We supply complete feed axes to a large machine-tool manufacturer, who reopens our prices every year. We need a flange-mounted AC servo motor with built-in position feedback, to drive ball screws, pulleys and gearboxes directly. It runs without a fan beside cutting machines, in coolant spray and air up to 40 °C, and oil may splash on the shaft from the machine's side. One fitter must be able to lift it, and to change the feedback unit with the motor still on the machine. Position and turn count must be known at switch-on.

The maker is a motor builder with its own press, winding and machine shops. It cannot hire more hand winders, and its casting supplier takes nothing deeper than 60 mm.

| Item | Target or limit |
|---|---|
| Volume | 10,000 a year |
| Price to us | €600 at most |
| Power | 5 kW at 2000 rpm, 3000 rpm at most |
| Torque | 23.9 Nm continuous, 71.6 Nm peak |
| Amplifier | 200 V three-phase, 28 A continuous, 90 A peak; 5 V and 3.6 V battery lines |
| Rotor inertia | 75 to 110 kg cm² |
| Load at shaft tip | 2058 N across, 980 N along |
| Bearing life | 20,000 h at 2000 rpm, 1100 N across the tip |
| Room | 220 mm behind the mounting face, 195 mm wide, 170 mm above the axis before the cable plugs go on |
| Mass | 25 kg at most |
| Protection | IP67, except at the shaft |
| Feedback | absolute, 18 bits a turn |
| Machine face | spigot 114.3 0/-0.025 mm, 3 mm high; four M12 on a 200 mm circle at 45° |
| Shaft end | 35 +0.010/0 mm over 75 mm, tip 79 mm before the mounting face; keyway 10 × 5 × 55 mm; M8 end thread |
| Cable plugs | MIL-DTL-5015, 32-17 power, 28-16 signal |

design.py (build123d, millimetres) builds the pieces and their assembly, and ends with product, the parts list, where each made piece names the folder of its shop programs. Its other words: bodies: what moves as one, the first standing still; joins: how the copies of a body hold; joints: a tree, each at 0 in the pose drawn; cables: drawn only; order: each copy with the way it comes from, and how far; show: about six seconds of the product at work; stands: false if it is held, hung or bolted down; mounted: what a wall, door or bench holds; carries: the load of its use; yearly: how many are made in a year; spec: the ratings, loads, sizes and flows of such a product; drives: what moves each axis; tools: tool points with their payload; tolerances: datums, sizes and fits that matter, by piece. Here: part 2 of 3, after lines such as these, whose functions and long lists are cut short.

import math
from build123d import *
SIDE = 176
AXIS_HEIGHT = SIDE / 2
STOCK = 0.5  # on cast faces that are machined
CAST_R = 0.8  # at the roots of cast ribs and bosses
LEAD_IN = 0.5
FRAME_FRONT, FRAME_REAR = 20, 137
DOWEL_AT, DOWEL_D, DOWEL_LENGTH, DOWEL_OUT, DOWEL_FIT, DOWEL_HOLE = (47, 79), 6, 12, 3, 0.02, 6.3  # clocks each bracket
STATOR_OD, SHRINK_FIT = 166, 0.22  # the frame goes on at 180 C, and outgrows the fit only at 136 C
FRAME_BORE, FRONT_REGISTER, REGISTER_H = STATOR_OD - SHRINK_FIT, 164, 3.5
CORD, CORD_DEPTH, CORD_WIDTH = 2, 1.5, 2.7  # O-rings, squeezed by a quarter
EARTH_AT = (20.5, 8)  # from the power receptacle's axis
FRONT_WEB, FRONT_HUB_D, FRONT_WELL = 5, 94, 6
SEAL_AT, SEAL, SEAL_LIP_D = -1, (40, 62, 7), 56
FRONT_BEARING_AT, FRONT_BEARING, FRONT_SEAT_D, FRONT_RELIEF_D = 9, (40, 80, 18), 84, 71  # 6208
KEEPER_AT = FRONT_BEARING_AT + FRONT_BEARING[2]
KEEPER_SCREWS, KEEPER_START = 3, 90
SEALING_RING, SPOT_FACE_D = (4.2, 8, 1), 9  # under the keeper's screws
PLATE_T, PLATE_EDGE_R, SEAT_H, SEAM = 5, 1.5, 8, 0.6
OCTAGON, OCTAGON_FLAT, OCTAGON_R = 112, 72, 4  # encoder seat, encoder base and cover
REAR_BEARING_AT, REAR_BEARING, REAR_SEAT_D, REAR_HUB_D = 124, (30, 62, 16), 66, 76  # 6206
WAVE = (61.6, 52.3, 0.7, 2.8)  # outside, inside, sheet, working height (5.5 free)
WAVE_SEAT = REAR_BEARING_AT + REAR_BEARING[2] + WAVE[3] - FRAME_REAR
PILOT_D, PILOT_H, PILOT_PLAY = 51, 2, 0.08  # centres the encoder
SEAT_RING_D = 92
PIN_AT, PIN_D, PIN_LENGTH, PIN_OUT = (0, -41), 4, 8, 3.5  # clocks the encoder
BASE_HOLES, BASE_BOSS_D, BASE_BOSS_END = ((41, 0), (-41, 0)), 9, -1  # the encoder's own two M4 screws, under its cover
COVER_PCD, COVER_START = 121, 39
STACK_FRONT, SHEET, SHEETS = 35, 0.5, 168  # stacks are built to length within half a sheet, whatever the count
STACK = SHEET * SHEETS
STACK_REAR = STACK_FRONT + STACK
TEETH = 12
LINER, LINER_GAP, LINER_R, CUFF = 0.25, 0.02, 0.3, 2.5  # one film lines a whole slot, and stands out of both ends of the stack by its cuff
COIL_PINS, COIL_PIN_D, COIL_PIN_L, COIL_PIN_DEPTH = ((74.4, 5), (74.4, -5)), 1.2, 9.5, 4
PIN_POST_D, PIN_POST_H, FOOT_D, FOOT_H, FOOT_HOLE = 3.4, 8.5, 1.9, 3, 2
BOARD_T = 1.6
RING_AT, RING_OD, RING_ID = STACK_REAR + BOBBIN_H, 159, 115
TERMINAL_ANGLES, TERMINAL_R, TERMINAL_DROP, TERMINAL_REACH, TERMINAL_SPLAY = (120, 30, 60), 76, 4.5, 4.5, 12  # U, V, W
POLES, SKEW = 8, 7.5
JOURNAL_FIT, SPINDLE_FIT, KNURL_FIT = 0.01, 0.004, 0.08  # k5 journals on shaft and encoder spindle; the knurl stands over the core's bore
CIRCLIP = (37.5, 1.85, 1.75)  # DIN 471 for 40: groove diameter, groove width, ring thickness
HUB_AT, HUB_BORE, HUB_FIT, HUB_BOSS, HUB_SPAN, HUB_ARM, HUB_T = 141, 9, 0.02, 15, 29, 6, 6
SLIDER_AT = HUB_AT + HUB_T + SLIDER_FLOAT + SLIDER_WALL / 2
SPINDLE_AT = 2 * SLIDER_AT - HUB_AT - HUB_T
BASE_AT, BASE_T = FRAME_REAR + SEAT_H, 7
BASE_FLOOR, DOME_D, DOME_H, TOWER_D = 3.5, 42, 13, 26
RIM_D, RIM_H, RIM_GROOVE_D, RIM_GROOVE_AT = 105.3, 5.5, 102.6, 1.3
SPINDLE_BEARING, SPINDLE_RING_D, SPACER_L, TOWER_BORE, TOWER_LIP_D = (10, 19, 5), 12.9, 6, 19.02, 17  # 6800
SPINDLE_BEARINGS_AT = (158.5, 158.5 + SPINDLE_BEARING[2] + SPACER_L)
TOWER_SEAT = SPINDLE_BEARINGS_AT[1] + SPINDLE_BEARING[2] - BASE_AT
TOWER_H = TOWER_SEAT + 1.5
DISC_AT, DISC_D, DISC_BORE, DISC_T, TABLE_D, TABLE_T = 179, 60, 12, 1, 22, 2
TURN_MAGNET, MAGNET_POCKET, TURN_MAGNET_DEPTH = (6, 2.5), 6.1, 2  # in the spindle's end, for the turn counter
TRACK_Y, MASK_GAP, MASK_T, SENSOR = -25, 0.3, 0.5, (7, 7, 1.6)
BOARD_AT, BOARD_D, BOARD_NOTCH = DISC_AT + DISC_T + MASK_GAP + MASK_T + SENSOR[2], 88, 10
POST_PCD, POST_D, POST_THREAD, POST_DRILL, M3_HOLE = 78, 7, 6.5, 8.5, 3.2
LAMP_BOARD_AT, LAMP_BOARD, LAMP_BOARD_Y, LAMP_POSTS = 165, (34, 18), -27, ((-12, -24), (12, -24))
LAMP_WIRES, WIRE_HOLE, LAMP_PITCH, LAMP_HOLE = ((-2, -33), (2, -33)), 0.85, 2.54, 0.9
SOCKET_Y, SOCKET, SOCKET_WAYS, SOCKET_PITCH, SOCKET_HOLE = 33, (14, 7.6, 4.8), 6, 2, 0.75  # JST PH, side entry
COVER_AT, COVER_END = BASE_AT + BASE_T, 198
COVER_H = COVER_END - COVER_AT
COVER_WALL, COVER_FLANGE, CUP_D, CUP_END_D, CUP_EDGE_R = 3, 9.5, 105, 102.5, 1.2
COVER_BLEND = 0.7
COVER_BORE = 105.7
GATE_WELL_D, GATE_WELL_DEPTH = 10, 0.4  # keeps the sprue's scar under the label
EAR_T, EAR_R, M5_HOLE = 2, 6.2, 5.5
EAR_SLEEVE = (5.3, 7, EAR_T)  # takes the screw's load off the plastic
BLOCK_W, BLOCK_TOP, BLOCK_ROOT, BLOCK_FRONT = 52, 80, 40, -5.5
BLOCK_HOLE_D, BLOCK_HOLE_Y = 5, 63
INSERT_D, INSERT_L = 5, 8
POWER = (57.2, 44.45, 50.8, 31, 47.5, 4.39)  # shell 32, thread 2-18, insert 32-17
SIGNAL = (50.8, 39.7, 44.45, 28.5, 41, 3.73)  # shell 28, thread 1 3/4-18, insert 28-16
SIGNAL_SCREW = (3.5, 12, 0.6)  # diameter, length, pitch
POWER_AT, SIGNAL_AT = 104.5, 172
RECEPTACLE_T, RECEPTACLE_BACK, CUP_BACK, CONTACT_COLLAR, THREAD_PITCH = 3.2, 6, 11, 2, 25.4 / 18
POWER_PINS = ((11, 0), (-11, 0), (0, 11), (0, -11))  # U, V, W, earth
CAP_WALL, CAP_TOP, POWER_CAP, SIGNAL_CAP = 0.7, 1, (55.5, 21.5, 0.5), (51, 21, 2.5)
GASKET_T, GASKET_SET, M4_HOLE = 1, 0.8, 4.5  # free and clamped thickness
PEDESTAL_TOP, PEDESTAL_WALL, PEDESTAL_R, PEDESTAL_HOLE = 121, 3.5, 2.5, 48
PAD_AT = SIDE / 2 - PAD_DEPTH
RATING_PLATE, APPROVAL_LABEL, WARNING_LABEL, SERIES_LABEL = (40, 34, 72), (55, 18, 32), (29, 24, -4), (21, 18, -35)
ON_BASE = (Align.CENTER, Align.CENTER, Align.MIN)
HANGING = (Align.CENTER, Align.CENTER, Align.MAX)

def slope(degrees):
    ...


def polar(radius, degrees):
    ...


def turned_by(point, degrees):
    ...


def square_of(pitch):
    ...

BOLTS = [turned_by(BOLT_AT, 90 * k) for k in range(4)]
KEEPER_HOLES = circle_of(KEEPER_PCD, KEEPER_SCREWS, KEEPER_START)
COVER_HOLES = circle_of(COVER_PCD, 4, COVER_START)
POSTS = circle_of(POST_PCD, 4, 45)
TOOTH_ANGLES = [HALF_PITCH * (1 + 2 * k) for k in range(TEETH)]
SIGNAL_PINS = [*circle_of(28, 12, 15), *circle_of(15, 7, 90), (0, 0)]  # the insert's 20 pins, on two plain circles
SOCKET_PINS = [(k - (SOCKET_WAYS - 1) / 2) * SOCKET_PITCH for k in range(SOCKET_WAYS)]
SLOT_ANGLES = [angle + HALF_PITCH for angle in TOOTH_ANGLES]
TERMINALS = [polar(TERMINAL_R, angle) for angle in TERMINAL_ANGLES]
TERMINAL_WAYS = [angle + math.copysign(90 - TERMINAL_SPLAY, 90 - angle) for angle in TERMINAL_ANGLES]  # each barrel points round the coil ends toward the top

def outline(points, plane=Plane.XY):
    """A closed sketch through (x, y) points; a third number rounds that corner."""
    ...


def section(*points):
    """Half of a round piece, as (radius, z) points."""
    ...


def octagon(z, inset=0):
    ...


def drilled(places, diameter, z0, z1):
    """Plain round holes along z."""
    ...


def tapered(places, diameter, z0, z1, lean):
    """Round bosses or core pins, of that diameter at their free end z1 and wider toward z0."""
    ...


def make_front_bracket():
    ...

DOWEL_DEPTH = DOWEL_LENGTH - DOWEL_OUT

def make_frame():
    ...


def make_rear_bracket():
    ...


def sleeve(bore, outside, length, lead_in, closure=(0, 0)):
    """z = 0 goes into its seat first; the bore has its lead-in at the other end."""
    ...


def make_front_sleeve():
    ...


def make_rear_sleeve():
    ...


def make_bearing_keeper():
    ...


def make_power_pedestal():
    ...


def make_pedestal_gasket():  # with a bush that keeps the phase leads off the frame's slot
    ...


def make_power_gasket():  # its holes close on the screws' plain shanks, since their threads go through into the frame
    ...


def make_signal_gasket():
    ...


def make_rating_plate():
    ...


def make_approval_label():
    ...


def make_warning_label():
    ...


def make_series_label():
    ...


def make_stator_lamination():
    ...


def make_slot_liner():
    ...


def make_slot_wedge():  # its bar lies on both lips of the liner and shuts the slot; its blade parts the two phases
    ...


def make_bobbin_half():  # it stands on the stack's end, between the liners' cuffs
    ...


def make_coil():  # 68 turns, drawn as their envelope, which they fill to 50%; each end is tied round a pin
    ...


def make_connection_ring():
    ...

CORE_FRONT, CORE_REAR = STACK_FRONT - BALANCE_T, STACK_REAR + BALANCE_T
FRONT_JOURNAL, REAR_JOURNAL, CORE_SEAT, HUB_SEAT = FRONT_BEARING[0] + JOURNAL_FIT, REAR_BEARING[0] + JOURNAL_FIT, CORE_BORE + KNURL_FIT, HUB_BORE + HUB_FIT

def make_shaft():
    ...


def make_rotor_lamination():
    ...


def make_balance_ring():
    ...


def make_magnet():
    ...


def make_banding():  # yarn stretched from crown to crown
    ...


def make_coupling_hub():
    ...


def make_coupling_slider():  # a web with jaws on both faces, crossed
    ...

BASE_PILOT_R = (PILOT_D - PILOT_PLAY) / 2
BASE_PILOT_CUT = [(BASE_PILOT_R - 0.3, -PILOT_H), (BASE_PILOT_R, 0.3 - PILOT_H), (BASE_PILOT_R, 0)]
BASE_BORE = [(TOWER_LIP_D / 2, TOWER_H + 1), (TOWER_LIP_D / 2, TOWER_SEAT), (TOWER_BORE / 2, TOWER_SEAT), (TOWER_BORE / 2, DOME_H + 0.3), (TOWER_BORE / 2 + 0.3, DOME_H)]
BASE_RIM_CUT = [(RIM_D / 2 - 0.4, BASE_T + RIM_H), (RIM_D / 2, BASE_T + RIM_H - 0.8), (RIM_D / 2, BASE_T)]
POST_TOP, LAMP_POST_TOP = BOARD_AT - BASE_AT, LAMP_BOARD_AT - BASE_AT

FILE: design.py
def encoder_base_casting():
    rim, dome, tower, top = RIM_D / 2, DOME_D / 2, TOWER_D / 2, BASE_T + RIM_H
    with BuildPart() as casting:
        extrude(octagon(-STOCK), BASE_T + 2 * STOCK, taper=2)
        # all the rest lies under the cover
        revolve(section((0, -PILOT_H), (BASE_PILOT_R + STOCK, -PILOT_H), (BASE_PILOT_R + 0.7, -STOCK), (BASE_PILOT_R + 0.7, BASE_T + STOCK), (rim + 0.7, BASE_T + STOCK), (rim + 0.4, top), (0, top)))
        revolve(section((0, top), (0, BASE_FLOOR), (rim - 4.6, BASE_FLOOR, 1.5), (rim - 4, top)), mode=Mode.SUBTRACT)
        revolve(section((0, 1), (dome + 7, 1), (dome + 7, BASE_FLOOR), (dome + 3.5, BASE_FLOOR, 1.5), (dome + 2.8, DOME_H + 3.5, 3), (tower + 0.6, DOME_H + 3.5, 1.5), (tower, TOWER_H), (0, TOWER_H)))
        add(tapered(POSTS, POST_D, 1, POST_TOP + STOCK, 1.7))
        fillet(casting.edges(Select.NEW), CAST_R)
        add(tapered(LAMP_POSTS, POST_D, 1, LAMP_POST_TOP + STOCK, 2.4))
        fillet(casting.edges(Select.NEW), CAST_R)
        bore = TOWER_BORE / 2 - 0.3
        revolve(section((0, -PILOT_H), (dome + 0.6, -PILOT_H), (dome - 0.1, DOME_H, 1.5), (bore, DOME_H), (bore - 0.7, TOWER_SEAT - STOCK), (TOWER_LIP_D / 2 - 0.3, TOWER_SEAT - STOCK),
                        (TOWER_LIP_D / 2 - 0.6, TOWER_H), (0, TOWER_H)), mode=Mode.SUBTRACT)
    return casting.part


def make_encoder_base():
    groove = BASE_T + RIM_GROOVE_AT
    with BuildPart() as base:
        add(encoder_base_casting())
        revolve(section((BASE_PILOT_R - 0.3, -3), (SIDE, -3), (SIDE, 0), *BASE_PILOT_CUT[::-1]), mode=Mode.SUBTRACT)
        revolve(section((0, TOWER_H + 1), *BASE_BORE, (0, DOME_H)), mode=Mode.SUBTRACT)
        revolve(section(*BASE_RIM_CUT, (SIDE, BASE_T), (SIDE, BASE_T + RIM_H)), mode=Mode.SUBTRACT)
        revolve(section((RIM_GROOVE_D / 2, groove), (SIDE, groove), (SIDE, groove + CORD_WIDTH), (RIM_GROOVE_D / 2, groove + CORD_WIDTH)), mode=Mode.SUBTRACT)
        for posts, top in ((POSTS, POST_TOP), (LAMP_POSTS, LAMP_POST_TOP)):
            add(drilled(posts, POST_D + 1, top, top + 1), mode=Mode.SUBTRACT)
            add(drilled(posts, 3, top - POST_THREAD, top), mode=Mode.SUBTRACT)  # M3
            add(drilled(posts, 2.5, top - POST_DRILL, top), mode=Mode.SUBTRACT)
        add(drilled(COVER_HOLES, M5_HOLE, 0, BASE_T), mode=Mode.SUBTRACT)
        add(drilled(BASE_HOLES, M4_HOLE, 0, BASE_T), mode=Mode.SUBTRACT)
        add(drilled([PIN_AT], PIN_D + 0.2, 0, BASE_T), mode=Mode.SUBTRACT)
    return base.part


SPINDLE_JOURNAL, SPINDLE_SHOULDER = SPINDLE_BEARING[0] + SPINDLE_FIT, BASE_AT + TOWER_SEAT - SPINDLE_AT
TABLE_AT, SPINDLE_LENGTH = DISC_AT - SPINDLE_AT, DISC_AT + DISC_T + 0.5 - SPINDLE_AT
SPINDLE_FRONT = [(HUB_SEAT / 2 - LEAD_IN, 0), (HUB_SEAT / 2, LEAD_IN), (HUB_SEAT / 2, HUB_T), (SPINDLE_JOURNAL / 2 - 0.2, HUB_T), (SPINDLE_JOURNAL / 2, HUB_T + 0.5), (SPINDLE_JOURNAL / 2, SPINDLE_SHOULDER),
                 (6.2, SPINDLE_SHOULDER), (6.2, TABLE_AT - TABLE_T), (TABLE_D / 2, TABLE_AT - TABLE_T)]
SPINDLE_REAR = [(DISC_BORE / 2 - 0.35, SPINDLE_LENGTH), (DISC_BORE / 2 - 0.05, SPINDLE_LENGTH - 0.3), (DISC_BORE / 2 - 0.05, TABLE_AT), (TABLE_D / 2, TABLE_AT)]


def make_encoder_spindle():
    with BuildPart() as spindle:
        revolve(section((0, 0), *SPINDLE_FRONT, *SPINDLE_REAR[::-1], (0, SPINDLE_LENGTH)))
        add(drilled([(0, 0)], MAGNET_POCKET, SPINDLE_LENGTH - TURN_MAGNET_DEPTH, SPINDLE_LENGTH), mode=Mode.SUBTRACT)
    return spindle.part


SPACER, SPACER_LEAD_IN = (10.1, 12.4, SPACER_L), 0.3


def make_bearing_spacer():  # between the encoder bearings' inner rings
    return sleeve(*SPACER, SPACER_LEAD_IN)


def make_encoder_board():
    with BuildPart() as board:
        with BuildSketch():
            Circle(BOARD_D / 2)
            with PolarLocations(BASE_HOLES[0][0] + BOARD_NOTCH / 2, len(BASE_HOLES)):
                SlotCenterToCenter(BOARD_NOTCH, BOARD_NOTCH, mode=Mode.SUBTRACT)  # the base's screws go in through these
            with Locations(*POSTS):
                Circle(M3_HOLE / 2, mode=Mode.SUBTRACT)
            with Locations(*LAMP_WIRES):
                Circle(WIRE_HOLE / 2, mode=Mode.SUBTRACT)
            with Locations(*[(x, SOCKET_Y) for x in SOCKET_PINS]):
                Circle(SOCKET_HOLE / 2, mode=Mode.SUBTRACT)
        extrude(amount=BOARD_T)
    return board.part


def make_lamp_board():
    with BuildPart() as board:
        with BuildSketch():
            with Locations((0, LAMP_BOARD_Y)):
                RectangleRounded(*LAMP_BOARD, 2)
            with Locations(*LAMP_POSTS):
                Circle(M3_HOLE / 2, mode=Mode.SUBTRACT)
            with Locations(*LAMP_WIRES):
                Circle(WIRE_HOLE / 2, mode=Mode.SUBTRACT)
            with Locations((-LAMP_PITCH / 2, TRACK_Y), (LAMP_PITCH / 2, TRACK_Y)):
                Circle(LAMP_HOLE / 2, mode=Mode.SUBTRACT)
        extrude(amount=BOARD_T)
    return board.part


BLOCK_AXIS, BLOCK_FLOOR = SIGNAL_AT - COVER_AT, OCTAGON / 2 + 0.3
BLOCK_PLANE = Plane((0, BLOCK_TOP, BLOCK_AXIS), x_dir=(1, 0, 0), z_dir=(0, -1, 0))  # its y runs back along the motor, its z down


def cover_room():
    """The cup's inside: a bore for the base's O-ring, then the encoder's room."""
    step, ceiling = COVER_FLANGE - COVER_WALL, COVER_H - COVER_WALL
    with BuildPart() as room:
        revolve(section((0, 0), (COVER_BORE / 2 + 0.4, 0), (COVER_BORE / 2, 0.8), (COVER_BORE / 2 - 0.06, step), (CUP_D / 2 - COVER_WALL, step), (CUP_END_D / 2 - COVER_WALL, ceiling, 1), (0, ceiling)))
    return room.part


def cover_pockets():
    """Core the flange's corners from below."""
    with BuildPart() as pocket:
        with BuildSketch():
            for first, last in ((-20, -8.5), (9, 32)):
                add(outline([polar(20, COVER_START + first), polar(SIDE, COVER_START + first), polar(SIDE, COVER_START + last), polar(20, COVER_START + last)]))
            add(octagon(0, COVER_WALL - 0.5), mode=Mode.INTERSECT)
            Circle(COVER_BORE / 2 + COVER_WALL - 0.5, mode=Mode.SUBTRACT)
        extrude(amount=COVER_FLANGE - COVER_WALL, taper=1)
    with BuildPart() as pockets:
        with PolarLocations(0, 4):
            add(pocket.part)
    return pockets.part


def block_room():
    """The hollow under the receptacle, open to the cup behind the flange, and the holes of its four bosses."""
    wall, boss, screw = BLOCK_W / 2 - COVER_WALL - 0.2, SIGNAL[1] / 2 - 4.8, SIGNAL[1] / 2
    ledge, floor, levels = COVER_FLANGE - BLOCK_AXIS, BLOCK_TOP - BLOCK_FLOOR - COVER_WALL, []
    for depth in (0, BLOCK_TOP - BLOCK_ROOT):
        lean = depth * slope(0.6)
        corner = [(wall - lean, boss - lean, 1), (boss - lean, boss - lean, 4), (boss - lean, wall - lean, 1)]
        levels.append(outline([(*turned_by(p[:2], 90 * k), p[2]) for k in range(4) for p in corner], Plane.XY.offset(depth)))
    with BuildPart() as room:
        loft(levels, ruled=True)
        steps = [(COVER_WALL - BLOCK_AXIS, floor), (COVER_WALL + 0.1 - BLOCK_AXIS, floor + 3.3), (ledge, floor + 3.3), (ledge + 0.4, BLOCK_TOP)]
        extrude(outline([(-BLOCK_W, floor), *steps, (-BLOCK_W, BLOCK_TOP)], Plane.YZ), BLOCK_W, both=True, mode=Mode.SUBTRACT)
        add(drilled(square_of(SIGNAL[1]), INSERT_D, 0, INSERT_L + 1))
        add(tapered([(-screw, -screw), (screw, -screw)], 4.3, INSERT_L + 1, floor, 0.6))
        add(tapered([(-screw, screw), (screw, screw)], 4.1, INSERT_L + 1, floor + 12.5, 0.6))
    return BLOCK_PLANE * room.part


def make_encoder_cover():
    root = BLOCK_W / 2 + (COVER_H - BLOCK_FRONT) * slope(0.6)
    with BuildPart() as cover:
        extrude(outline([(-root, BLOCK_FRONT), (root, BLOCK_FRONT), (BLOCK_W / 2, COVER_H), (-BLOCK_W / 2, COVER_H)], Plane.XZ.offset(-BLOCK_TOP)), BLOCK_TOP - BLOCK_ROOT, dir=(0, -1, 0))
        extrude(outline([(0, 0), (BLOCK_FLOOR, 0), (BLOCK_FLOOR + 0.2, BLOCK_FRONT), (0, BLOCK_FRONT)], Plane.YZ), BLOCK_W, both=True, mode=Mode.SUBTRACT)  # clears the base
        extrude(octagon(0), COVER_FLANGE, taper=1)
        revolve(section((0, COVER_FLANGE), (CUP_D / 2, COVER_FLANGE), (CUP_END_D / 2, COVER_H), (0, COVER_H)))
        fillet([e for e in cover.edges().group_by(Axis.Z)[-1] if e.center().Y < BLOCK_TOP - 1], CUP_EDGE_R)
        # a recess for each screw, open to the flange's corner
        for k, place in enumerate(COVER_HOLES):
            with BuildSketch(Plane.XY.offset(COVER_FLANGE)):
                with Locations(Location(place, 45 + 90 * k)):
                    SlotCenterPoint((EAR_R, 0), (0, 0), 2 * EAR_R)
            extrude(amount=EAR_T - COVER_FLANGE, taper=1, mode=Mode.SUBTRACT)
        # the flange's edges are rounded, and blend into the cup
        level = cover.edges().filter_by(Plane.XY.offset(COVER_FLANGE)).filter_by_position(Axis.Z, COVER_FLANGE - 0.1, COVER_FLANGE + 0.1)
        fillet([e for e in level if abs(e.center().X) > root or e.center().Y < 0], COVER_BLEND)
        add(drilled(COVER_HOLES, EAR_SLEEVE[1], 0, EAR_T), mode=Mode.SUBTRACT)
        add(drilled([(0, 0)], GATE_WELL_D, COVER_H - GATE_WELL_DEPTH, COVER_H), mode=Mode.SUBTRACT)
        add(tapered([(side * SIGNAL[1] / 2, BLOCK_HOLE_Y) for side in (1, -1)], BLOCK_HOLE_D - 0.2, COVER_H, BLOCK_AXIS + SIGNAL[1] / 2, 1), mode=Mode.SUBTRACT)
        for hollow in (cover_room(), cover_pockets(), block_room()):
            add(hollow, mode=Mode.SUBTRACT)
    return cover.part


# ---------------------------------------------------------------- bought parts

def socket_screw(d, length):  # ISO 4762
    head, key = {4: (7, 3), 5: (8.5, 4), 8: (13, 6)}[d]
    with BuildPart() as screw:
        revolve(section((0, -length), (0.4 * d, -length), (d / 2, 0.1 * d - length), (d / 2, 0), (head / 2, 0), (head / 2, 0.9 * d), (head / 2 - 0.1 * d, d), (0, d)))
        with BuildSketch(Plane.XY.offset(d)):
            RegularPolygon(key / 2, 6, major_radius=False)
        extrude(amount=-0.55 * d, mode=Mode.SUBTRACT)
    return screw.part


def pan_screw(d, length):  # ISO 7045
    head, height = {3: (5.6, 2.4), 3.5: (7, 2.6), 4: (8, 3.1)}[d]
    with BuildPart() as screw:
        revolve(section((0, -length), (0.4 * d, -length), (d / 2, 0.1 * d - length), (d / 2, 0), (head / 2, 0), (head / 2, height, 0.55 * height), (0, height)))
        for turn in (0, 90):
            extrude(outline([(-0.55 * d, height), (0.55 * d, height), (0.15 * d, 0.3 * height), (-0.15 * d, 0.3 * height)], Plane.XZ.rotated((0, 0, turn))), 0.11 * d, both=True, mode=Mode.SUBTRACT)
    return screw.part


def plain_ring(bore, outside, height, edge=0):
    with BuildPart() as ring:
        Cylinder(outside / 2, height, align=ON_BASE)
        Cylinder(bore / 2, height, align=ON_BASE, mode=Mode.SUBTRACT)
        if edge:
            chamfer(ring.edges().filter_by(GeomType.CIRCLE), edge)
    return ring.part


def make_cover_insert():
    with BuildPart() as insert:
        Cylinder(INSERT_D / 2, INSERT_L, align=HANGING)
        Cylinder(SIGNAL_SCREW[0] / 2, INSERT_L, align=HANGING, mode=Mode.SUBTRACT)
    return insert.part


def spring_washer(bore, outside, height):
    with BuildPart() as washer:
        add(plain_ring(bore, outside, height))
        with Locations(Location((outside / 2, 0, height / 2), (30, 0, 0))):
            Box(outside / 2 + 1, 0.3, 4 * height, mode=Mode.SUBTRACT)
    return washer.part


def dowel(d, length, lead_in):
    with BuildPart() as pin:
        Cylinder(d / 2, length, align=ON_BASE)
        chamfer(pin.edges().filter_by(GeomType.CIRCLE), lead_in)
    return pin.part


def make_encoder_pin():  # ISO 8752, as it sits in its hole
    with BuildPart() as pin:
        add(plain_ring(PIN_D - 1.6, PIN_D + 0.04, PIN_LENGTH, 0.25))
        Box(PIN_D, 0.4, PIN_LENGTH, align=(Align.MIN, Align.CENTER, Align.MIN), mode=Mode.SUBTRACT)
    return pin.part


def make_turn_magnet():
    with BuildPart() as magnet:
        Cylinder(TURN_MAGNET[0] / 2, TURN_MAGNET[1], align=ON_BASE)
        chamfer(magnet.edges().filter_by(GeomType.CIRCLE), 0.2)
    return magnet.part


def o_ring(bore):
    with BuildPart() as ring:
        Torus((bore + CORD) / 2, CORD / 2)
    return ring.part


def bearing_inner(bore, outside, width):
    """Inner ring with the balls."""
    r, h = bore / 2, (outside - bore) / 2
    with BuildPart() as ring:
        revolve(section((r, 0.04 * h), (r + 0.04 * h, 0), (r + 0.3 * h, 0), (r + 0.3 * h, width), (r + 0.04 * h, width), (r, width - 0.04 * h)))
        with Locations((0, 0, width / 2)):
            with PolarLocations(r + h / 2, 9, 20):
                Sphere(0.29 * h, rotation=(0, 90, 0))
    return ring.part


def bearing_outer(bore, outside, width):
    """Outer ring with its raceway and both seals."""
    r, h, seal = outside / 2, (outside - bore) / 2, 0.07 * width
    near = [(r - 0.28 * h, 2 * seal), (r - 0.7 * h + 0.03, 2 * seal), (r - 0.7 * h + 0.03, seal), (r - 0.25 * h, seal), (r - 0.25 * h, 0), (r - 0.04 * h, 0), (r, 0.04 * h)]
    with BuildPart() as ring:
        revolve(section(*near, *[(x, width - z) for x, z in near[::-1]]))
        with Locations((0, 0, width / 2)):
            Torus(r - h / 2, 0.29 * h + 0.03, mode=Mode.SUBTRACT)
    return ring.part


def make_oil_seal():  # DIN 3760 AS; its rubber skin is 0.2 over the bore
    r, h, w = SEAL[0] / 2, (SEAL[1] + 0.2 - SEAL[0]) / 2, SEAL[2]
    case = [(0.93, 0), (1, 0.1), (1, 0.9), (0.93, 1), (0.76, 1), (0.72, 0.95), (0.72, 0.28)]
    lips = [(0.3, 0.28), (0.25, 0.42), (0.4, 0.6), (0.36, 0.88), (0.23, 0.95), (0, 0.72), (0.2, 0.28), (0.2, 0.18), (0, 0.1), (0, 0.04), (0.22, 0)]
    with BuildPart() as seal:
        revolve(section(*[(r + a * h, b * w) for a, b in case], *[(r + a * w, b * w) for a, b in lips]))
    return seal.part


def make_wave_washer():
    outside, inside, sheet, height = WAVE
    swing = (height - sheet) / 2
    edges = [Edge.make_spline([(*polar(d / 2, a), swing + swing * math.cos(math.radians(3 * a))) for a in range(0, 360, 10)], periodic=True) for d in (inside, outside)]
    with BuildPart() as washer:
        extrude(Face.make_surface_from_curves(*edges), sheet, dir=(0, 0, 1))
    return washer.part


def make_circlip():  # DIN 471
    inner = CIRCLIP[0] / 2
    with BuildPart() as ring:
        with BuildSketch():
            with Locations((0, 0.9)):
                Circle(inner + 3.5)
            with Locations((0, -inner - 1.5)):
                RectangleRounded(15.6, 7, 1.5)
                Rectangle(5.6, 10, mode=Mode.SUBTRACT)
            Circle(inner, mode=Mode.SUBTRACT)
            with Locations((-5.3, -inner - 2.5), (5.3, -inner - 2.5)):
                Circle(1.25, mode=Mode.SUBTRACT)
        extrude(amount=CIRCLIP[2])
    return ring.part


def receptacle(shell, pins, pin_d):
    """Square base, threaded barrel with its key, and the insert; z = 0 is the base's underside."""
    base, pitch, thread, height, body, screw_hole = shell
    r, start = thread / 2, RECEPTACLE_T + 1.5
    crests = [(r - dip, start + THREAD_PITCH * (k + along)) for k in range(int((height - start - 1) / THREAD_PITCH)) for dip, along in ((0.7, 0), (0, 0.4), (0, 0.6))]
    with BuildPart() as part:
        with BuildSketch():
            RectangleRounded(base, base, 3)
            with Locations(*square_of(pitch)):
                Circle(screw_hole / 2, mode=Mode.SUBTRACT)
        extrude(amount=RECEPTACLE_T)
        revolve(section((0, -RECEPTACLE_BACK), (body / 2 - LEAD_IN, -RECEPTACLE_BACK), (body / 2, LEAD_IN - RECEPTACLE_BACK), (body / 2, 1), (r - 0.7, 1), *crests, (r - 0.7, height), (r - 3, height), (r - 3, 8), (0, 8)))
        with Locations((0, r - 3.5, 8)):
            Box(2, 2, height - 10, align=ON_BASE)
        add(drilled(pins, pin_d, -RECEPTACLE_BACK, 8), mode=Mode.SUBTRACT)
        add(drilled(pins, 1.25 * pin_d, 0, CONTACT_COLLAR), mode=Mode.SUBTRACT)
    return part.part


def contact(pin_d):
    """A pin with its solder cup, and the collar that keeps it in the insert."""
    r = pin_d / 2
    with BuildPart() as pin:
        revolve(section((0, 4 - CUP_BACK), (0.8 * r, 4 - CUP_BACK), (0.8 * r, -CUP_BACK), (r, -CUP_BACK), (r, 0), (1.25 * r, 0), (1.25 * r, CONTACT_COLLAR), (r, CONTACT_COLLAR), (r, 22, 0.8 * r), (0, 22)))
    return pin.part


def dust_cap(shell, cap):
    """z = 0 lies on the barrel's end; the wall grips the thread."""
    r, (rim, height, crown) = shell[2] / 2 - 0.02, cap
    with BuildPart() as part:
        with BuildSketch(Plane.XZ):
            with BuildLine():
                Polyline((r - 3, 0), (r, 0), (r, CAP_TOP - height), (r + CAP_WALL, CAP_TOP - height), (r + CAP_WALL, -3.5), (r + CAP_WALL + 0.4, -2), (r + CAP_WALL + 0.4, 0), (rim / 2, 0), (rim / 2, CAP_TOP / 2))
                TangentArc((0, crown + CAP_TOP), (rim / 2 - CAP_TOP / 2, CAP_TOP), tangent=(1, 0))
                RadiusArc((rim / 2 - CAP_TOP / 2, CAP_TOP), (rim / 2, CAP_TOP / 2), 0.6 * CAP_TOP)
                TangentArc((0, crown), (r - 3, 0), tangent=(1, 0))
                Line((0, crown), (0, crown + CAP_TOP))
            make_face()
        revolve()
    return part.part


def make_phase_terminal():
    """A crimp barrel along y on a solder pin; z = 0 is the board's underside."""
    with BuildPart() as terminal:
        revolve(section((0, -TERMINAL_DROP), (1.1, -TERMINAL_DROP), (1.1, -1), (1.5, -1), (1.5, 0), (0.9, 0), (0.9, BOARD_T + 0.8), (0, BOARD_T + 0.8)))
        with BuildSketch(Plane((0, -1.2, -TERMINAL_DROP), z_dir=(0, 1, 0))):
            Circle(2.2)
        extrude(amount=1.2 + TERMINAL_REACH)
        with BuildSketch(Plane((0, 1.3, -TERMINAL_DROP), z_dir=(0, 1, 0))):
            Circle(1.5)
        extrude(amount=4, mode=Mode.SUBTRACT)
    return terminal.part


LUG_T, LUG_REACH, LUG_BARREL = 1, 14, 4.8


def make_earth_lug():
    with BuildPart() as lug:
        with BuildSketch():
            Circle(4)
            with Locations((4, 0)):
                Rectangle(8, 4)
            Circle(2.15, mode=Mode.SUBTRACT)
        extrude(amount=LUG_T)
        with BuildSketch(Plane.YZ.offset(LUG_REACH)):
            with Locations((0, LUG_BARREL / 2 + 0.05)):
                Circle(LUG_BARREL / 2)
                Circle(LUG_BARREL / 2 - 0.8, mode=Mode.SUBTRACT)
        extrude(amount=-7.5)
    return lug.part


def make_lamp():
    """5 mm infrared diode; z = 0 is the board's top."""
    with BuildPart() as lamp:
        revolve(section((0, 0), (2.9, 0), (2.9, 1), (2.5, 1), (2.5, 8.6, 2.4), (0, 8.6)))
        with GridLocations(LAMP_PITCH, 1, 2, 1):
            Box(0.5, 0.5, BOARD_T + 1, align=HANGING)
    return lamp.part


def slab(width, depth, height):
    with BuildPart() as part:
        Box(width, depth, height, align=ON_BASE)
    return part.part


PLUG = (SOCKET[0] - 1.7, 7, SOCKET[2] - 1.5)
PLUG_Y = 1.2  # its nose, from the socket's row of pins


def make_board_socket():
    """z = 0 is the board's top, y = 0 the row of pins; the mouth faces +y."""
    with BuildPart() as socket:
        with Locations((0, SOCKET[1] / 2 - 1.35, 0)):
            Box(*SOCKET, align=ON_BASE)
        with Locations((0, PLUG_Y + PLUG[1] / 2, 0.75)):
            Box(*PLUG, align=ON_BASE, mode=Mode.SUBTRACT)
            Box(2, PLUG[1], SOCKET[2], align=ON_BASE, mode=Mode.SUBTRACT)  # keyway
        with Locations(*[(x, 0) for x in SOCKET_PINS]):
            Box(0.5, 0.5, BOARD_T + 1, align=HANGING)
    return socket.part


def make_harness_plug():
    with BuildPart() as plug:
        with Locations((0, PLUG_Y + PLUG[1] / 2, 0.75)):
            Box(PLUG[0] + 0.04, *PLUG[1:], align=ON_BASE)  # friction lock
            Box(1.8, PLUG[1], SOCKET[2] - 0.75, align=ON_BASE)  # key
        with Locations(*[(x, PLUG_Y + PLUG[1], SOCKET[2] / 2) for x in SOCKET_PINS]):
            Box(1.4, 6, 1.4, mode=Mode.SUBTRACT)
    return plug.part


# ---------------------------------------------------------------- assembly

def axial(z, place=(0, 0), turn=0, flipped=False):
    """Places a piece that is drawn along the motor's axis."""
    return Location((0, 0, AXIS_HEIGHT), (90, 0, 0)) * Location((*place, z), (0, 0, turn)) * Rot(180 * flipped, 0, 0)


def upright(z, height, place=(0, 0), turn=0):
    """Places a piece that stands on top of the motor, z behind the flange face and that high above the axis."""
    return Location((place[0], place[1] - z, AXIS_HEIGHT + height), (0, 0, turn))


WASHER_M4, LOCK_M4, WASHER_M5, LOCK_M8 = (4.3, 9, 0.8), (4.1, 7.6, 0.9), (5.3, 10, 1), (8.1, 12.7, 2)
SIGNAL_WASHER, SIGNAL_LOCK = (3.7, 8, 0.5), (3.6, 6.7, 0.8)
GASKET_SINK = (GASKET_T - GASKET_SET) / 2
POWER_BASE, SIGNAL_BASE = PEDESTAL_TOP + GASKET_SET, BLOCK_TOP + GASKET_SET
POWER_SEAT, SIGNAL_SEAT = POWER_BASE + RECEPTACLE_T, SIGNAL_BASE + RECEPTACLE_T
ROWS = [(STACK_FRONT + row * STACK / 2, row * SKEW) for row in range(2)]

if __name__ == "__main__":
    stator_sheet, rotor_sheet, bobbin, coil, magnet = make_stator_lamination(), make_rotor_lamination(), make_bobbin_half(), make_coil(), make_magnet()
    band, balance_ring, hub, terminal = make_banding(), make_balance_ring(), make_coupling_hub(), make_phase_terminal()
    small_inner, small_outer, frame_dowel = plain_ring(SPINDLE_BEARING[0], SPINDLE_RING_D, SPINDLE_BEARING[2], 0.2), plain_ring(SPINDLE_RING_D + 0.2, *SPINDLE_BEARING[1:], 0.2), dowel(DOWEL_D, DOWEL_LENGTH, 0.6)
    bolt, keeper_screw, cover_screw, power_screw = socket_screw(8, 140), socket_screw(4, 25), socket_screw(5, 16), socket_screw(4, 45)
    signal_screw, board_screw, insert = pan_screw(*SIGNAL_SCREW[:2]), pan_screw(3, 6), make_cover_insert()
    liner, wedge, coil_pin, base_screw = make_slot_liner(), make_slot_wedge(), dowel(COIL_PIN_D + 0.04, COIL_PIN_L, 0.3), socket_screw(4, 12)
    signal_washer, signal_lock, ear_sleeve = plain_ring(*SIGNAL_WASHER), spring_washer(*SIGNAL_LOCK), plain_ring(EAR_SLEEVE[0], EAR_SLEEVE[1] + 0.02, EAR_SLEEVE[2], 0.15)
    washer_m4, lock_m4, washer_m5, lock_m8 = plain_ring(*WASHER_M4), spring_washer(*LOCK_M4), plain_ring(*WASHER_M5), spring_washer(*LOCK_M8)
    power_pin, signal_pin, sealing_ring = contact(5.7), contact(1.6), plain_ring(*SEALING_RING)
    assembly = Compound(children=[
        axial(0) * make_front_bracket(),  # Front bracket-1
        axial(FRAME_FRONT) * make_frame(),  # Frame-1
        axial(FRAME_REAR) * make_rear_bracket(),  # Rear bracket-1
        axial(FRONT_BEARING_AT) * make_front_sleeve(),  # Front sleeve-1
        axial(FRAME_REAR + WAVE_SEAT, flipped=True) * make_rear_sleeve(),  # Rear sleeve-1
        *[axial(FRAME_REAR + PLATE_T, p) * lock_m8 for p in BOLTS],  # Bolt washer
        *[axial(FRAME_REAR + PLATE_T + LOCK_M8[2], p) * bolt for p in BOLTS],  # Through bolt
        *[axial(z, DOWEL_AT) * frame_dowel for z in (FRAME_FRONT - DOWEL_OUT, FRAME_REAR - DOWEL_DEPTH)],  # Frame dowel
        axial(FRAME_FRONT + CORD_DEPTH / 2) * o_ring(FRONT_REGISTER),  # Front O-ring-1
        axial(FRAME_REAR - CORD_DEPTH / 2) * o_ring(STATOR_OD),  # Rear O-ring-1
        *[axial(STACK_FRONT + k * SHEET) * stator_sheet for k in range(SHEETS)],  # Stator lamination
        *[axial(STACK_FRONT - CUFF, turn=angle) * liner for angle in SLOT_ANGLES],  # Slot liner
        *[axial(STACK_FRONT - CUFF, turn=angle) * wedge for angle in SLOT_ANGLES],  # Slot wedge
        *[axial(z, turn=angle, flipped=z == STACK_FRONT) * bobbin for angle in TOOTH_ANGLES for z in (STACK_FRONT, STACK_REAR)],  # Bobbin half
        *[axial(STACK_FRONT + STACK / 2, turn=angle) * coil for angle in TOOTH_ANGLES],  # Coil
        *[axial(STACK_REAR + PIN_POST_H - COIL_PIN_DEPTH, turned_by(p, angle)) * coil_pin for angle in TOOTH_ANGLES for p in COIL_PINS],  # Coil pin
        axial(RING_AT) * make_connection_ring(),  # Connection ring-1
        *[axial(RING_AT, p, way - 90) * terminal for p, way in zip(TERMINALS, TERMINAL_WAYS)],  # Phase terminal
        axial(0) * make_shaft(),  # Shaft-1
        *[axial(z + (k + row) * SHEET, turn=skew, flipped=row) * rotor_sheet for row, (z, skew) in enumerate(ROWS) for k in range(SHEETS // 2)],  # Rotor lamination
        *[axial(z, turn=skew + 360 * k / POLES) * magnet for z, skew in ROWS for k in range(POLES)],  # Magnet
        *[axial(z, turn=skew) * band for z, skew in ROWS],  # Banding
        *[axial(z) * balance_ring for z in (CORE_FRONT, STACK_REAR)],  # Balance ring
        axial(FRONT_BEARING_AT) * bearing_inner(*FRONT_BEARING),  # Front bearing inner-1
        axial(FRONT_BEARING_AT) * bearing_outer(*FRONT_BEARING),  # Front bearing outer-1

        axial(FRONT_BEARING_AT - CIRCLIP[2]) * make_circlip(),  # Circlip-1
        axial(KEEPER_AT) * make_bearing_keeper(),  # Bearing keeper-1
        *[axial(FRONT_WELL, p) * sealing_ring for p in KEEPER_HOLES],  # Sealing ring
        *[axial(FRONT_WELL, p, flipped=True) * keeper_screw for p in KEEPER_HOLES],  # Keeper screw
        axial(SEAL_AT + SEAL[2], flipped=True) * make_oil_seal(),  # Oil seal-1
        axial(REAR_BEARING_AT) * bearing_inner(*REAR_BEARING),  # Rear bearing inner-1
        axial(REAR_BEARING_AT) * bearing_outer(*REAR_BEARING),  # Rear bearing outer-1
        axial(REAR_BEARING_AT + REAR_BEARING[2]) * make_wave_washer(),  # Wave washer-1
        *[axial(z, turn=turn) * hub for z, turn in ((HUB_AT, 0), (SPINDLE_AT, 90))],  # Coupling hub
        axial(SLIDER_AT) * make_coupling_slider(),  # Coupling slider-1
        axial(BASE_AT + PIN_OUT - PIN_LENGTH, PIN_AT) * make_encoder_pin(),  # Encoder pin-1
        axial(BASE_AT - CORD_DEPTH / 2) * o_ring(SEAT_RING_D),  # Seat O-ring-1
        axial(BASE_AT) * make_encoder_base(),  # Encoder base-1
        *[axial(BASE_AT + BASE_FLOOR, p) * lock_m4 for p in BASE_HOLES],  # Base lock washer
        *[axial(BASE_AT + BASE_FLOOR + LOCK_M4[2], p) * base_screw for p in BASE_HOLES],  # Base screw
        *[axial(z) * small_inner for z in SPINDLE_BEARINGS_AT],  # Spindle bearing inner
        *[axial(z) * small_outer for z in SPINDLE_BEARINGS_AT],  # Spindle bearing outer
        axial(SPINDLE_BEARINGS_AT[1] - SPACER_L) * make_bearing_spacer(),  # Bearing spacer-1
        axial(SPINDLE_AT) * make_encoder_spindle(),  # Encoder spindle-1
        axial(SPINDLE_AT + SPINDLE_LENGTH - TURN_MAGNET_DEPTH) * make_turn_magnet(),  # Turn magnet-1
        axial(DISC_AT) * plain_ring(DISC_BORE, DISC_D, DISC_T),  # Code disc-1
        axial(LAMP_BOARD_AT) * make_lamp_board(),  # Lamp board-1
        axial(LAMP_BOARD_AT + BOARD_T, (0, TRACK_Y)) * make_lamp(),  # Lamp-1
        axial(BOARD_AT) * make_encoder_board(),  # Encoder board-1
        axial(BOARD_AT - SENSOR[2], (0, TRACK_Y)) * slab(*SENSOR),  # Optical sensor-1
        axial(BOARD_AT - SENSOR[2] - MASK_T, (0, TRACK_Y)) * slab(*SENSOR[:2], MASK_T),  # Sensor mask-1
        axial(BOARD_AT + BOARD_T, (0, SOCKET_Y)) * make_board_socket(),  # Board socket-1
        axial(BOARD_AT + BOARD_T, (0, SOCKET_Y)) * make_harness_plug(),  # Harness plug-1
        *[axial(z + BOARD_T, p) * board_screw for z, posts in ((BOARD_AT, POSTS), (LAMP_BOARD_AT, LAMP_POSTS)) for p in posts],  # Board screw
        axial(COVER_AT + RIM_GROOVE_AT + CORD_WIDTH / 2) * o_ring(102),  # Cover O-ring-1
        axial(COVER_AT) * make_encoder_cover(),  # Encoder cover-1
        *[axial(COVER_AT, p) * ear_sleeve for p in COVER_HOLES],  # Ear sleeve
        *[axial(COVER_AT + EAR_T, p) * washer_m5 for p in COVER_HOLES],  # Cover washer
        *[axial(COVER_AT + EAR_T + WASHER_M5[2], p) * cover_screw for p in COVER_HOLES],  # Cover screw
        *[upright(SIGNAL_AT, BLOCK_TOP, p) * insert for p in square_of(SIGNAL[1])],  # Cover insert
        upright(SIGNAL_AT, BLOCK_TOP - GASKET_SINK) * make_signal_gasket(),  # Signal gasket-1
        upright(SIGNAL_AT, SIGNAL_BASE) * receptacle(SIGNAL, SIGNAL_PINS, 1.6),  # Signal receptacle-1
        *[upright(SIGNAL_AT, SIGNAL_BASE, p) * signal_pin for p in SIGNAL_PINS],  # Signal contact
        upright(SIGNAL_AT, SIGNAL_BASE + SIGNAL[3]) * dust_cap(SIGNAL, SIGNAL_CAP),  # Signal cap-1
        upright(POWER_AT, PAD_AT, EARTH_AT, 180) * make_earth_lug(),  # Earth lug-1
        upright(POWER_AT, PAD_AT + LUG_T + LOCK_M4[2], EARTH_AT) * pan_screw(4, 8),  # Earth screw-1
        upright(POWER_AT, PAD_AT - GASKET_SINK) * make_pedestal_gasket(),  # Pedestal gasket-1
        upright(POWER_AT, PAD_AT) * make_power_pedestal(),  # Power pedestal-1
        upright(POWER_AT, PEDESTAL_TOP - GASKET_SINK) * make_power_gasket(),  # Power gasket-1
        upright(POWER_AT, POWER_BASE) * receptacle(POWER, POWER_PINS, 5.7),  # Power receptacle-1
        *[upright(POWER_AT, POWER_BASE, p) * power_pin for p in POWER_PINS],  # Power contact
        upright(POWER_AT, POWER_BASE + POWER[3]) * dust_cap(POWER, POWER_CAP),  # Power cap-1
        *[upright(POWER_AT, POWER_SEAT, p) * washer_m4 for p in square_of(POWER[1])],  # Power washer
        *[upright(POWER_AT, POWER_SEAT + WASHER_M4[2], p) * lock_m4 for p in square_of(POWER[1])],  # Power lock washer
        *[upright(POWER_AT, POWER_SEAT + WASHER_M4[2] + LOCK_M4[2], p) * power_screw for p in square_of(POWER[1])],  # Power screw
        *[upright(SIGNAL_AT, SIGNAL_SEAT, p) * signal_washer for p in square_of(SIGNAL[1])],  # Signal washer
        *[upright(SIGNAL_AT, SIGNAL_SEAT + SIGNAL_WASHER[2], p) * signal_lock for p in square_of(SIGNAL[1])],  # Signal lock washer
        *[upright(SIGNAL_AT, SIGNAL_SEAT + SIGNAL_WASHER[2] + SIGNAL_LOCK[2], p) * signal_screw for p in square_of(SIGNAL[1])],  # Signal screw
        upright(POWER_AT, PAD_AT + LUG_T, EARTH_AT) * lock_m4,  # Earth lock washer-1
        axial(RATING_PLATE[2], (SIDE / 2, 0)) * Rot(0, 90, 0) * make_rating_plate(),  # Rating plate-1
        axial(COVER_END, (0, APPROVAL_LABEL[2])) * make_approval_label(),  # Approval label-1
        axial(COVER_END, (0, WARNING_LABEL[2])) * make_warning_label(),  # Warning label-1
        axial(COVER_END, (0, SERIES_LABEL[2])) * make_series_label(),  # Series label-1
    ])

# ---------------------------------------------------------------- product

FRONT, REAR, UP, DOWN, RIGHT, LEFT = [0, 1, 0], [0, -1, 0], [0, 0, 1], [0, 0, -1], [1, 0, 0], [-1, 0, 0]


def point(x, y, z):
    """A point x to the right of the axis, y above it and z behind the flange face."""
    return [x, -z, AXIS_HEIGHT + y]


def on_pad(x, y, height):
    """A point in the pedestal: x to the right of the power receptacle's axis, y forward of it, and that high above the pad."""
    return point(x, PAD_AT + height, POWER_AT - y)


def copies(name, count, first=1):
    return [f"{name}-{k}" for k in range(first, first + count)]


def put(names, way, travel):
    return {"put": [names] if isinstance(names, str) else names, "from": way, "travel": travel}


def made(material, finish, name):
    return {"folder": name.lower().replace(" ", "_"), "material": material, "finish": finish}


def bought(name, material, finish, grams):
    return {"bought": name, "material": material, "finish": finish, "grams": grams}


def thread(male, screw, length):
    return [{"male": male, "d": screw[0], "pitch": screw[2], "from": [0, 0, 0], "to": [0, 0, -length]}]


def lead(d, colour, *points):
    return {"d": d, "finish": f"{colour} plastic", "through": [["stator", place, way] for place, way in points]}


def bands(*rounds):
    """Size tolerances of round faces, each as (diameter, z, band)."""
    return {"features": [{"at": [diameter / 2, 0, z], "size": band} for diameter, z, band in rounds]}


def radial(degrees):
    x, up = polar(1, degrees)
    return [x, 0, up]


BLACK = "#1d1d21 paint"
MADE = {
    "Front bracket": ("aluminium A380", BLACK), "Frame": ("aluminium 6063-T6", BLACK), "Rear bracket": ("aluminium A380", BLACK), "Power pedestal": ("aluminium A380", BLACK),
    "Encoder base": ("aluminium A380", BLACK), "Encoder cover": ("PBT-GF30", "#222226 plastic"),
    "Stator lamination": ("electrical steel M400-50A", "steel"), "Bobbin half": ("PBT-GF30 V0", "#e8dcc0 plastic"), "Connection ring": ("FR4", "green"),
    "Slot liner": ("PET", "#f0d8d0 plastic"),  # class F polyester film with fleece on both faces
    "Slot wedge": ("PBT-GF30 V0", "#e8dcc0 plastic"), "Front sleeve": ("structural steel S355", "bright steel"), "Rear sleeve": ("structural steel S355", "bright steel"),
    "Shaft": ("steel C45", "bright steel"), "Rotor lamination": ("electrical steel M400-50A", "steel"), "Balance ring": ("stainless steel 304", "stainless steel"),
    "Bearing keeper": ("mild steel S235", "zinc steel"), "Coupling hub": ("sintered steel", "steel"), "Coupling slider": ("PBT-GF30", "white plastic"),
    "Encoder spindle": ("stainless steel 303", "stainless steel"), "Bearing spacer": ("stainless steel 303", "stainless steel"), "Encoder board": ("FR4", "green"), "Lamp board": ("FR4", "green"),
    "Pedestal gasket": ("rubber NBR", "black rubber"), "Power gasket": ("rubber NBR", "black rubber"), "Signal gasket": ("rubber NBR", "black rubber"),
    "Rating plate": ("PET", "white plastic"), "Approval label": ("PET", "white plastic"), "Warning label": ("PET", "white plastic"), "Series label": ("PET", "#24407f plastic"),
}
POWER_UNIT, SIGNAL_UNIT = "box receptacle MIL-DTL-5015, shell 32, insert 32-17, 4 pins, 500 V 80 A", "box receptacle MIL-DTL-5015, shell 28, insert 28-16, 20 signal pins"
# 2058 N at the tip is the most that the shaft may carry (3.8 kN on the front bearing, 5000 h); 20000 h hold up to 1300 N there, or 1600 N at the middle of the shaft's end.
GREASE = "high-temperature polyurea grease"
FRONT_UNIT, REAR_UNIT = f"deep-groove ball bearing 6208-2RS C3, 40 x 80 x 18, {GREASE}", f"deep-groove ball bearing 6206-2RS C3, 30 x 62 x 16, {GREASE}"
SPINDLE_UNIT = f"deep-groove ball bearing 6800-ZZ C3, 10 x 19 x 5, {GREASE}"
LOCK_WASHER = "spring lock washer M4, DIN 127 B, 4.1 x 7.6 x 0.9"
# Every screw is set in medium threadlocker. The through bolts take 9 N m (6 kN), the screws of the encoder's base and cover 1.5 N m.
BOUGHT = {
    "Coil": bought("enamelled copper winding wire 1.0 mm, class F, 68 turns", "copper", "copper", 117),  # wound in place; its turns and the impregnating varnish are one solid
    "Magnet": bought("arc magnet NdFeB N42UH, 37 x 42 x 4, crowned", "neodymium", "nickel", 38),
    "Banding": bought("aramid banding yarn in epoxy", "aramid", "#d9cf94 plastic", 8),
    "Phase terminal": bought("right-angle crimp terminal for boards, 4 mm2", "copper, tinned", "tin", 0.9),  # a shrink sleeve covers its barrel
    "Coil pin": bought("bobbin terminal pin 1.2 x 9.5, knurled", "copper, tinned", "tin", 0.1),
    # a bearing's balls are drawn as one with its inner ring, and its cage is left out
    "Front bearing inner": bought(FRONT_UNIT, "bearing steel", "bright steel", 190), "Front bearing outer": bought(FRONT_UNIT, "bearing steel", "bright steel", 180),
    "Rear bearing inner": bought(REAR_UNIT, "bearing steel", "bright steel", 100), "Rear bearing outer": bought(REAR_UNIT, "bearing steel", "bright steel", 100),
    "Spindle bearing inner": bought(SPINDLE_UNIT, "bearing steel", "bright steel", 2), "Spindle bearing outer": bought(SPINDLE_UNIT, "bearing steel", "bright steel", 3.5),
    "Circlip": bought("shaft circlip DIN 471 40 x 1.75, groove 37.5 x 1.85", "spring steel", "blackened spring steel", 6),
    "Wave washer": bought("wave spring washer for bearing 6206, 61.6 x 52.3 x 0.7, 120 N", "spring steel", "bright steel", 4.6),  # 5.5 free, drawn at its working height
    "Oil seal": bought("rotary shaft seal 40 x 62 x 7, type AS, nbr", "rubber", "black rubber", 27),  # its sprung lip faces the machine's oil; drawn as it lies on the shaft
    "Front O-ring": {"bought": "ORING 164x2"}, "Rear O-ring": {"bought": "ORING 166x2"}, "Seat O-ring": {"bought": "ORING 92x2"}, "Cover O-ring": {"bought": "ORING 102x2"},
    "Frame dowel": {"bought": "ISO2338 6x12"}, "Ear sleeve": bought("compression limiter M5, 5.3 x 7 x 2, knurled", "brass", "brass", 0.3),
    "Cover insert": {**bought("heat-set insert M3.5 x 8", "brass", "brass", 0.7), "threads": thread(False, SIGNAL_SCREW, INSERT_L)},
    "Encoder pin": bought("slotted spring pin ISO 8752 4 x 8, heavy duty", "spring steel", "blackened steel", 0.5),
    "Sealing ring": bought("sealing ring DIN 7603 A, 4.2 x 8 x 1", "aluminium", "aluminium", 0.1),
    "Through bolt": {"bought": "ISO4762 M8x140", "finish": "blackened steel"},
    "Bolt washer": bought("spring lock washer M8, DIN 7980, square section, 8.1 x 12.7 x 2", "spring steel", "blackened steel", 1),
    "Keeper screw": {"bought": "ISO4762 M4x25", "finish": "blackened steel"},
    "Cover screw": {"bought": "ISO4762 M5x16", "finish": "blackened steel"}, "Cover washer": {"bought": "ISO7089 M5", "finish": "blackened steel"},
    "Power screw": {"bought": "ISO4762 M4x45", "finish": "blackened steel"}, "Power washer": {"bought": "ISO7089 M4", "finish": "blackened steel"},
    "Power lock washer": bought(LOCK_WASHER, "spring steel", "blackened steel", 0.2),
    "Signal screw": {**bought("cross pan head screw ISO 7045 M3.5 x 12, nickel-plated", "steel", "nickel", 1.3), "threads": thread(True, SIGNAL_SCREW, SIGNAL_SCREW[1])},
    "Signal washer": bought("plain washer ISO 7089 M3.5, 3.7 x 8 x 0.5, nickel-plated", "steel", "nickel", 0.15),
    "Signal lock washer": bought("spring lock washer M3.5, DIN 127 B, 3.6 x 6.7 x 0.8, nickel-plated", "spring steel", "nickel", 0.15),
    "Base screw": {"bought": "ISO4762 M4x12"}, "Base lock washer": bought(LOCK_WASHER + ", zinc-plated", "spring steel", "zinc steel", 0.2),
    "Earth screw": {"bought": "ISO7045 M4x8"}, "Earth lock washer": bought(LOCK_WASHER + ", zinc-plated", "spring steel", "zinc steel", 0.2),
    "Earth lug": bought("bare ring terminal 4 mm2, M4", "copper, tinned", "tin", 1.3), "Board screw": {"bought": "ISO7045 M3x6"},
    "Code disc": bought("glass code disc 60 x 12 x 1, absolute tracks", "glass", "clear", 7),
    "Sensor mask": bought("glass reticle 7 x 7 x 0.5", "glass", "clear", 0.1),
    "Optical sensor": bought("optical encoder chip, 18 bit absolute, SPI, 5 V, 125 C", "silicon in epoxy", "black plastic", 0.2),
    "Lamp": bought("infrared LED 5 mm, 850 nm, 20 mA, 125 C", "epoxy", "clear", 0.3),
    "Turn magnet": bought("disc magnet NdFeB N35SH, 6 x 2.5, magnetised across its diameter", "neodymium", "nickel", 0.5),
    "Board socket": bought("JST PH header, 6 ways, side entry, 105 C", "PA6", "white plastic", 0.5), "Harness plug": bought("JST PH plug, 6 ways, 105 C", "PA6", "white plastic", 0.3),
    "Power receptacle": bought(POWER_UNIT, "aluminium shell, rubber insert", BLACK, 105), "Power contact": bought(POWER_UNIT, "copper", "silver", 7),
    "Signal receptacle": bought(SIGNAL_UNIT, "aluminium shell, rubber insert", BLACK, 80), "Signal contact": bought(SIGNAL_UNIT, "copper", "gold", 0.6),
    "Power cap": bought("dust cap for shell 32", "LDPE", "#e8302a plastic", 4.5), "Signal cap": bought("dust cap for shell 28", "LDPE", "#e8302a plastic", 3.8),
}

STATOR_CORE, ROTOR_CORE = copies("Stator lamination", SHEETS), copies("Rotor lamination", SHEETS)
BOBBINS = [copies("Bobbin half", 2, 1 + 2 * k) for k in range(TEETH)]
COILS, MAGNETS = copies("Coil", TEETH), copies("Magnet", 2 * POLES)
LINERS, WEDGES, PINS = copies("Slot liner", TEETH), copies("Slot wedge", TEETH), copies("Coil pin", 2 * TEETH)
PACKS = {"front pack": ROTOR_CORE[:SHEETS // 2], "rear pack": ROTOR_CORE[SHEETS // 2:]}
LABELS = ["Approval label-1", "Warning label-1", "Series label-1"]

JOINS = [
    *[[a, b, "glue"] for a, b in zip(STATOR_CORE, STATOR_CORE[1:])],  # bonding varnish between the sheets
    *[[sheet, "Frame-1", "press"] for sheet in STATOR_CORE],  # the heated frame is shrunk on; at 110 C its grip still holds 400 N m, and 5 kN along the axis
    *[[half, STATOR_CORE[-end], "glue"] for pair in BOBBINS for end, half in enumerate(pair)],  # impregnating varnish
    *[[film, STATOR_CORE[end], "glue"] for film in LINERS for end in (0, -1)], *[[strip, film, "glue"] for strip, film in zip(WEDGES, LINERS)],
    *[[wire, half, "tie"] for wire, pair in zip(COILS, BOBBINS) for half in pair],
    *[[pin, BOBBINS[k // 2][1], "press"] for k, pin in enumerate(PINS)], *[[COILS[k // 2], pin, "solder"] for k, pin in enumerate(PINS)],
    *[[name, "Connection ring-1", "solder"] for name in PINS + copies("Phase terminal", 3)],
    ["Front sleeve-1", "Front bracket-1", "press"], ["Rear sleeve-1", "Rear bracket-1", "press"],
    *[[name, "Shaft-1", "press"] for name in ROTOR_CORE + copies("Balance ring", 2) + ["Front bearing inner-1", "Rear bearing inner-1", "Coupling hub-1"]],
    *[[a, b, "glue"] for a, b in zip(["Balance ring-1", *ROTOR_CORE], [*ROTOR_CORE, "Balance ring-2"])],
    *[[pole, ROTOR_CORE[(k // POLES) * SHEETS // 2 + sheet], "glue"] for k, pole in enumerate(MAGNETS) for sheet in range(SHEETS // 16, SHEETS // 2, SHEETS // 8)],
    *[[f"Banding-{1 + k // POLES}", pole, "glue"] for k, pole in enumerate(MAGNETS)],
    ["Circlip-1", "Shaft-1", "snap"], ["Oil seal-1", "Front bracket-1", "press"],
    *[[pin, "Frame-1", "press"] for pin in copies("Frame dowel", 2)], ["Encoder pin-1", "Rear bracket-1", "press"],
    *[[name, "Encoder spindle-1", "press"] for name in copies("Spindle bearing inner", 2) + ["Coupling hub-2"]],
    *[[ring, "Encoder base-1", "glue"] for ring in copies("Spindle bearing outer", 2)],  # retaining compound, cured with 10 N on the front outer ring
    ["Code disc-1", "Encoder spindle-1", "glue"], ["Turn magnet-1", "Encoder spindle-1", "glue"], ["Lamp-1", "Lamp board-1", "solder"], ["Sensor mask-1", "Optical sensor-1", "glue"],
    ["Optical sensor-1", "Encoder board-1", "solder"], ["Board socket-1", "Encoder board-1", "solder"],
    ["Harness plug-1", "Board socket-1", "press"],  # a friction lock that pulls out by hand
    *[[brass, "Encoder cover-1", "press"] for brass in copies("Cover insert", 4) + copies("Ear sleeve", 4)],  # knurled, and melted in
    ["Power cap-1", "Power receptacle-1", "press"], ["Signal cap-1", "Signal receptacle-1", "press"],  # soft shipping caps, pushed over the threads and pulled off for use
    ["Rating plate-1", "Frame-1", "glue"], *[[sticker, "Encoder cover-1", "glue"] for sticker in LABELS],
]

# Work that places no piece is not listed, simplified:
# - The phase leads are crimped to their loose terminals first. They trail out of the ring's notch while the frame is shrunk on, and are
#   then fed up through the frame's slot from inside; the stator is impregnated after that.
# - The rotor is magnetised and balanced before it gets its bearings. Each bearing is pressed with a sleeve on its inner ring.
# - The code disc is centred on its tracks to 0.003 before its glue is cured; the board is shifted in its holes to the best signal and locked.
#   The encoder then runs against a master and stores the error that is left.
# - Leads are soldered to a receptacle before it goes down. The encoder's plug goes in with the cover held beside the motor.
# - Last, direct current from U to V and W pulls the rotor on to a pole, and the encoder stores that angle as its commutation zero.
ORDER = [
    {"group": "ring", "steps": [{"put": ["Connection ring-1"]}, put(copies("Phase terminal", 3), FRONT, 10)]},
    {"group": "core", "steps": [
        {"put": STATOR_CORE[:1]}, *[put(sheet, REAR, 5) for sheet in STATOR_CORE[1:]], put(LINERS, REAR, 90), put([front for front, _ in BOBBINS], FRONT, 10), put([rear for _, rear in BOBBINS], REAR, 10),
        put(PINS, REAR, 15), *[{"put": [wire], "in_place": "wound"} for wire in COILS], put(WEDGES, REAR, 105), put("@ring", REAR, 20)]},
    {"group": "wound frame", "steps": [{"put": ["Frame-1"]}, put("Frame dowel-1", FRONT, 15), put("Frame dowel-2", REAR, 15), put("@core", REAR, 125)]},
    *[{"group": pack, "steps": [{"put": sheets[:1]}, *[put(sheet, REAR, 5) for sheet in sheets[1:]]]} for pack, sheets in PACKS.items()],
    {"group": "rotor", "steps": [
        {"put": ["Shaft-1"]}, *[put(name, REAR, 125) for name in ("Balance ring-1", "@front pack", "@rear pack", "Balance ring-2")],
        *[put(pole, radial(ROWS[k // POLES][1] + 360 * k / POLES), 15) for k, pole in enumerate(MAGNETS)], *[{"put": [yarn], "in_place": "wound"} for yarn in copies("Banding", 2)],
        put("Bearing keeper-1", FRONT, 115), put(["Front bearing inner-1", "Front bearing outer-1"], FRONT, 115), put("Circlip-1", FRONT, 95),
        put(["Rear bearing inner-1", "Rear bearing outer-1"], REAR, 30), put("Coupling hub-1", REAR, 12)]},
    {"group": "rear end", "steps": [
        {"put": ["Rear bracket-1"]}, put("Rear sleeve-1", FRONT, 25), put("Encoder pin-1", REAR, 10), put("Rear O-ring-1", FRONT, 20), put("Wave washer-1", FRONT, 25)]},
    {"group": "lamp", "steps": [{"put": ["Lamp board-1"]}, put("Lamp-1", REAR, 8)]},
    {"group": "board", "steps": [{"put": ["Encoder board-1"]}, put("Optical sensor-1", FRONT, 5), put("Board socket-1", REAR, 8), put("Sensor mask-1", FRONT, 5)]},
    {"group": "encoder", "steps": [
        {"put": ["Encoder base-1"]}, put(["Spindle bearing inner-2", "Spindle bearing outer-2"], FRONT, 35), put("Encoder spindle-1", REAR, 35), put("Bearing spacer-1", FRONT, 35),
        put(["Spindle bearing inner-1", "Spindle bearing outer-1"], FRONT, 25), put("Coupling hub-2", FRONT, 20), put("Turn magnet-1", REAR, 8),
        put("@lamp", REAR, 25), put(copies("Board screw", 2, 5), REAR, 25), put("Code disc-1", REAR, 10), put("@board", REAR, 10), put(copies("Board screw", 4), REAR, 10), put("Cover O-ring-1", REAR, 40)]},
    {"group": "cover", "steps": [
        {"put": ["Encoder cover-1"]}, put(copies("Ear sleeve", 4), FRONT, 10), put(copies("Cover insert", 4), UP, 12), put("Signal gasket-1", UP, 10),
        put(["Signal receptacle-1", *copies("Signal contact", len(SIGNAL_PINS))], UP, 20), put(copies("Signal washer", 4), UP, 30), put(copies("Signal lock washer", 4), UP, 30), put(copies("Signal screw", 4), UP, 40)]},
    {"put": ["Front bracket-1"]}, put("Front sleeve-1", REAR, 25), put("@rotor", REAR, 115), put(copies("Sealing ring", KEEPER_SCREWS), FRONT, 15), put(copies("Keeper screw", KEEPER_SCREWS), FRONT, 35), put("Front O-ring-1", REAR, 135),
    put("@wound frame", REAR, 140), put("@rear end", REAR, 30), put(copies("Bolt washer", 4), REAR, 10), put(copies("Through bolt", 4), REAR, 145), put("Oil seal-1", FRONT, 90),
    put("Earth lug-1", UP, 10), put("Earth lock washer-1", UP, 10), put("Earth screw-1", UP, 15), put("Pedestal gasket-1", UP, 10), put("Power pedestal-1", UP, 15), put("Power gasket-1", UP, 10),
    put(["Power receptacle-1", *copies("Power contact", 4)], UP, 20), put(copies("Power washer", 4), UP, 35), put(copies("Power lock washer", 4), UP, 35), put(copies("Power screw", 4), UP, 75),
    put("Coupling slider-1", REAR, 15), put("Seat O-ring-1", REAR, 15), put("@encoder", REAR, 20), put(copies("Base lock washer", 2), REAR, 45), put(copies("Base screw", 2), REAR, 55),
    put("Harness plug-1", UP, 15), put("@cover", REAR, 50), put(copies("Cover washer", 4), REAR, 50), put(copies("Cover screw", 4), REAR, 65),
    put("Rating plate-1", RIGHT, 10), put(LABELS, REAR, 10), put(["Power cap-1", "Signal cap-1"], UP, 30),
]
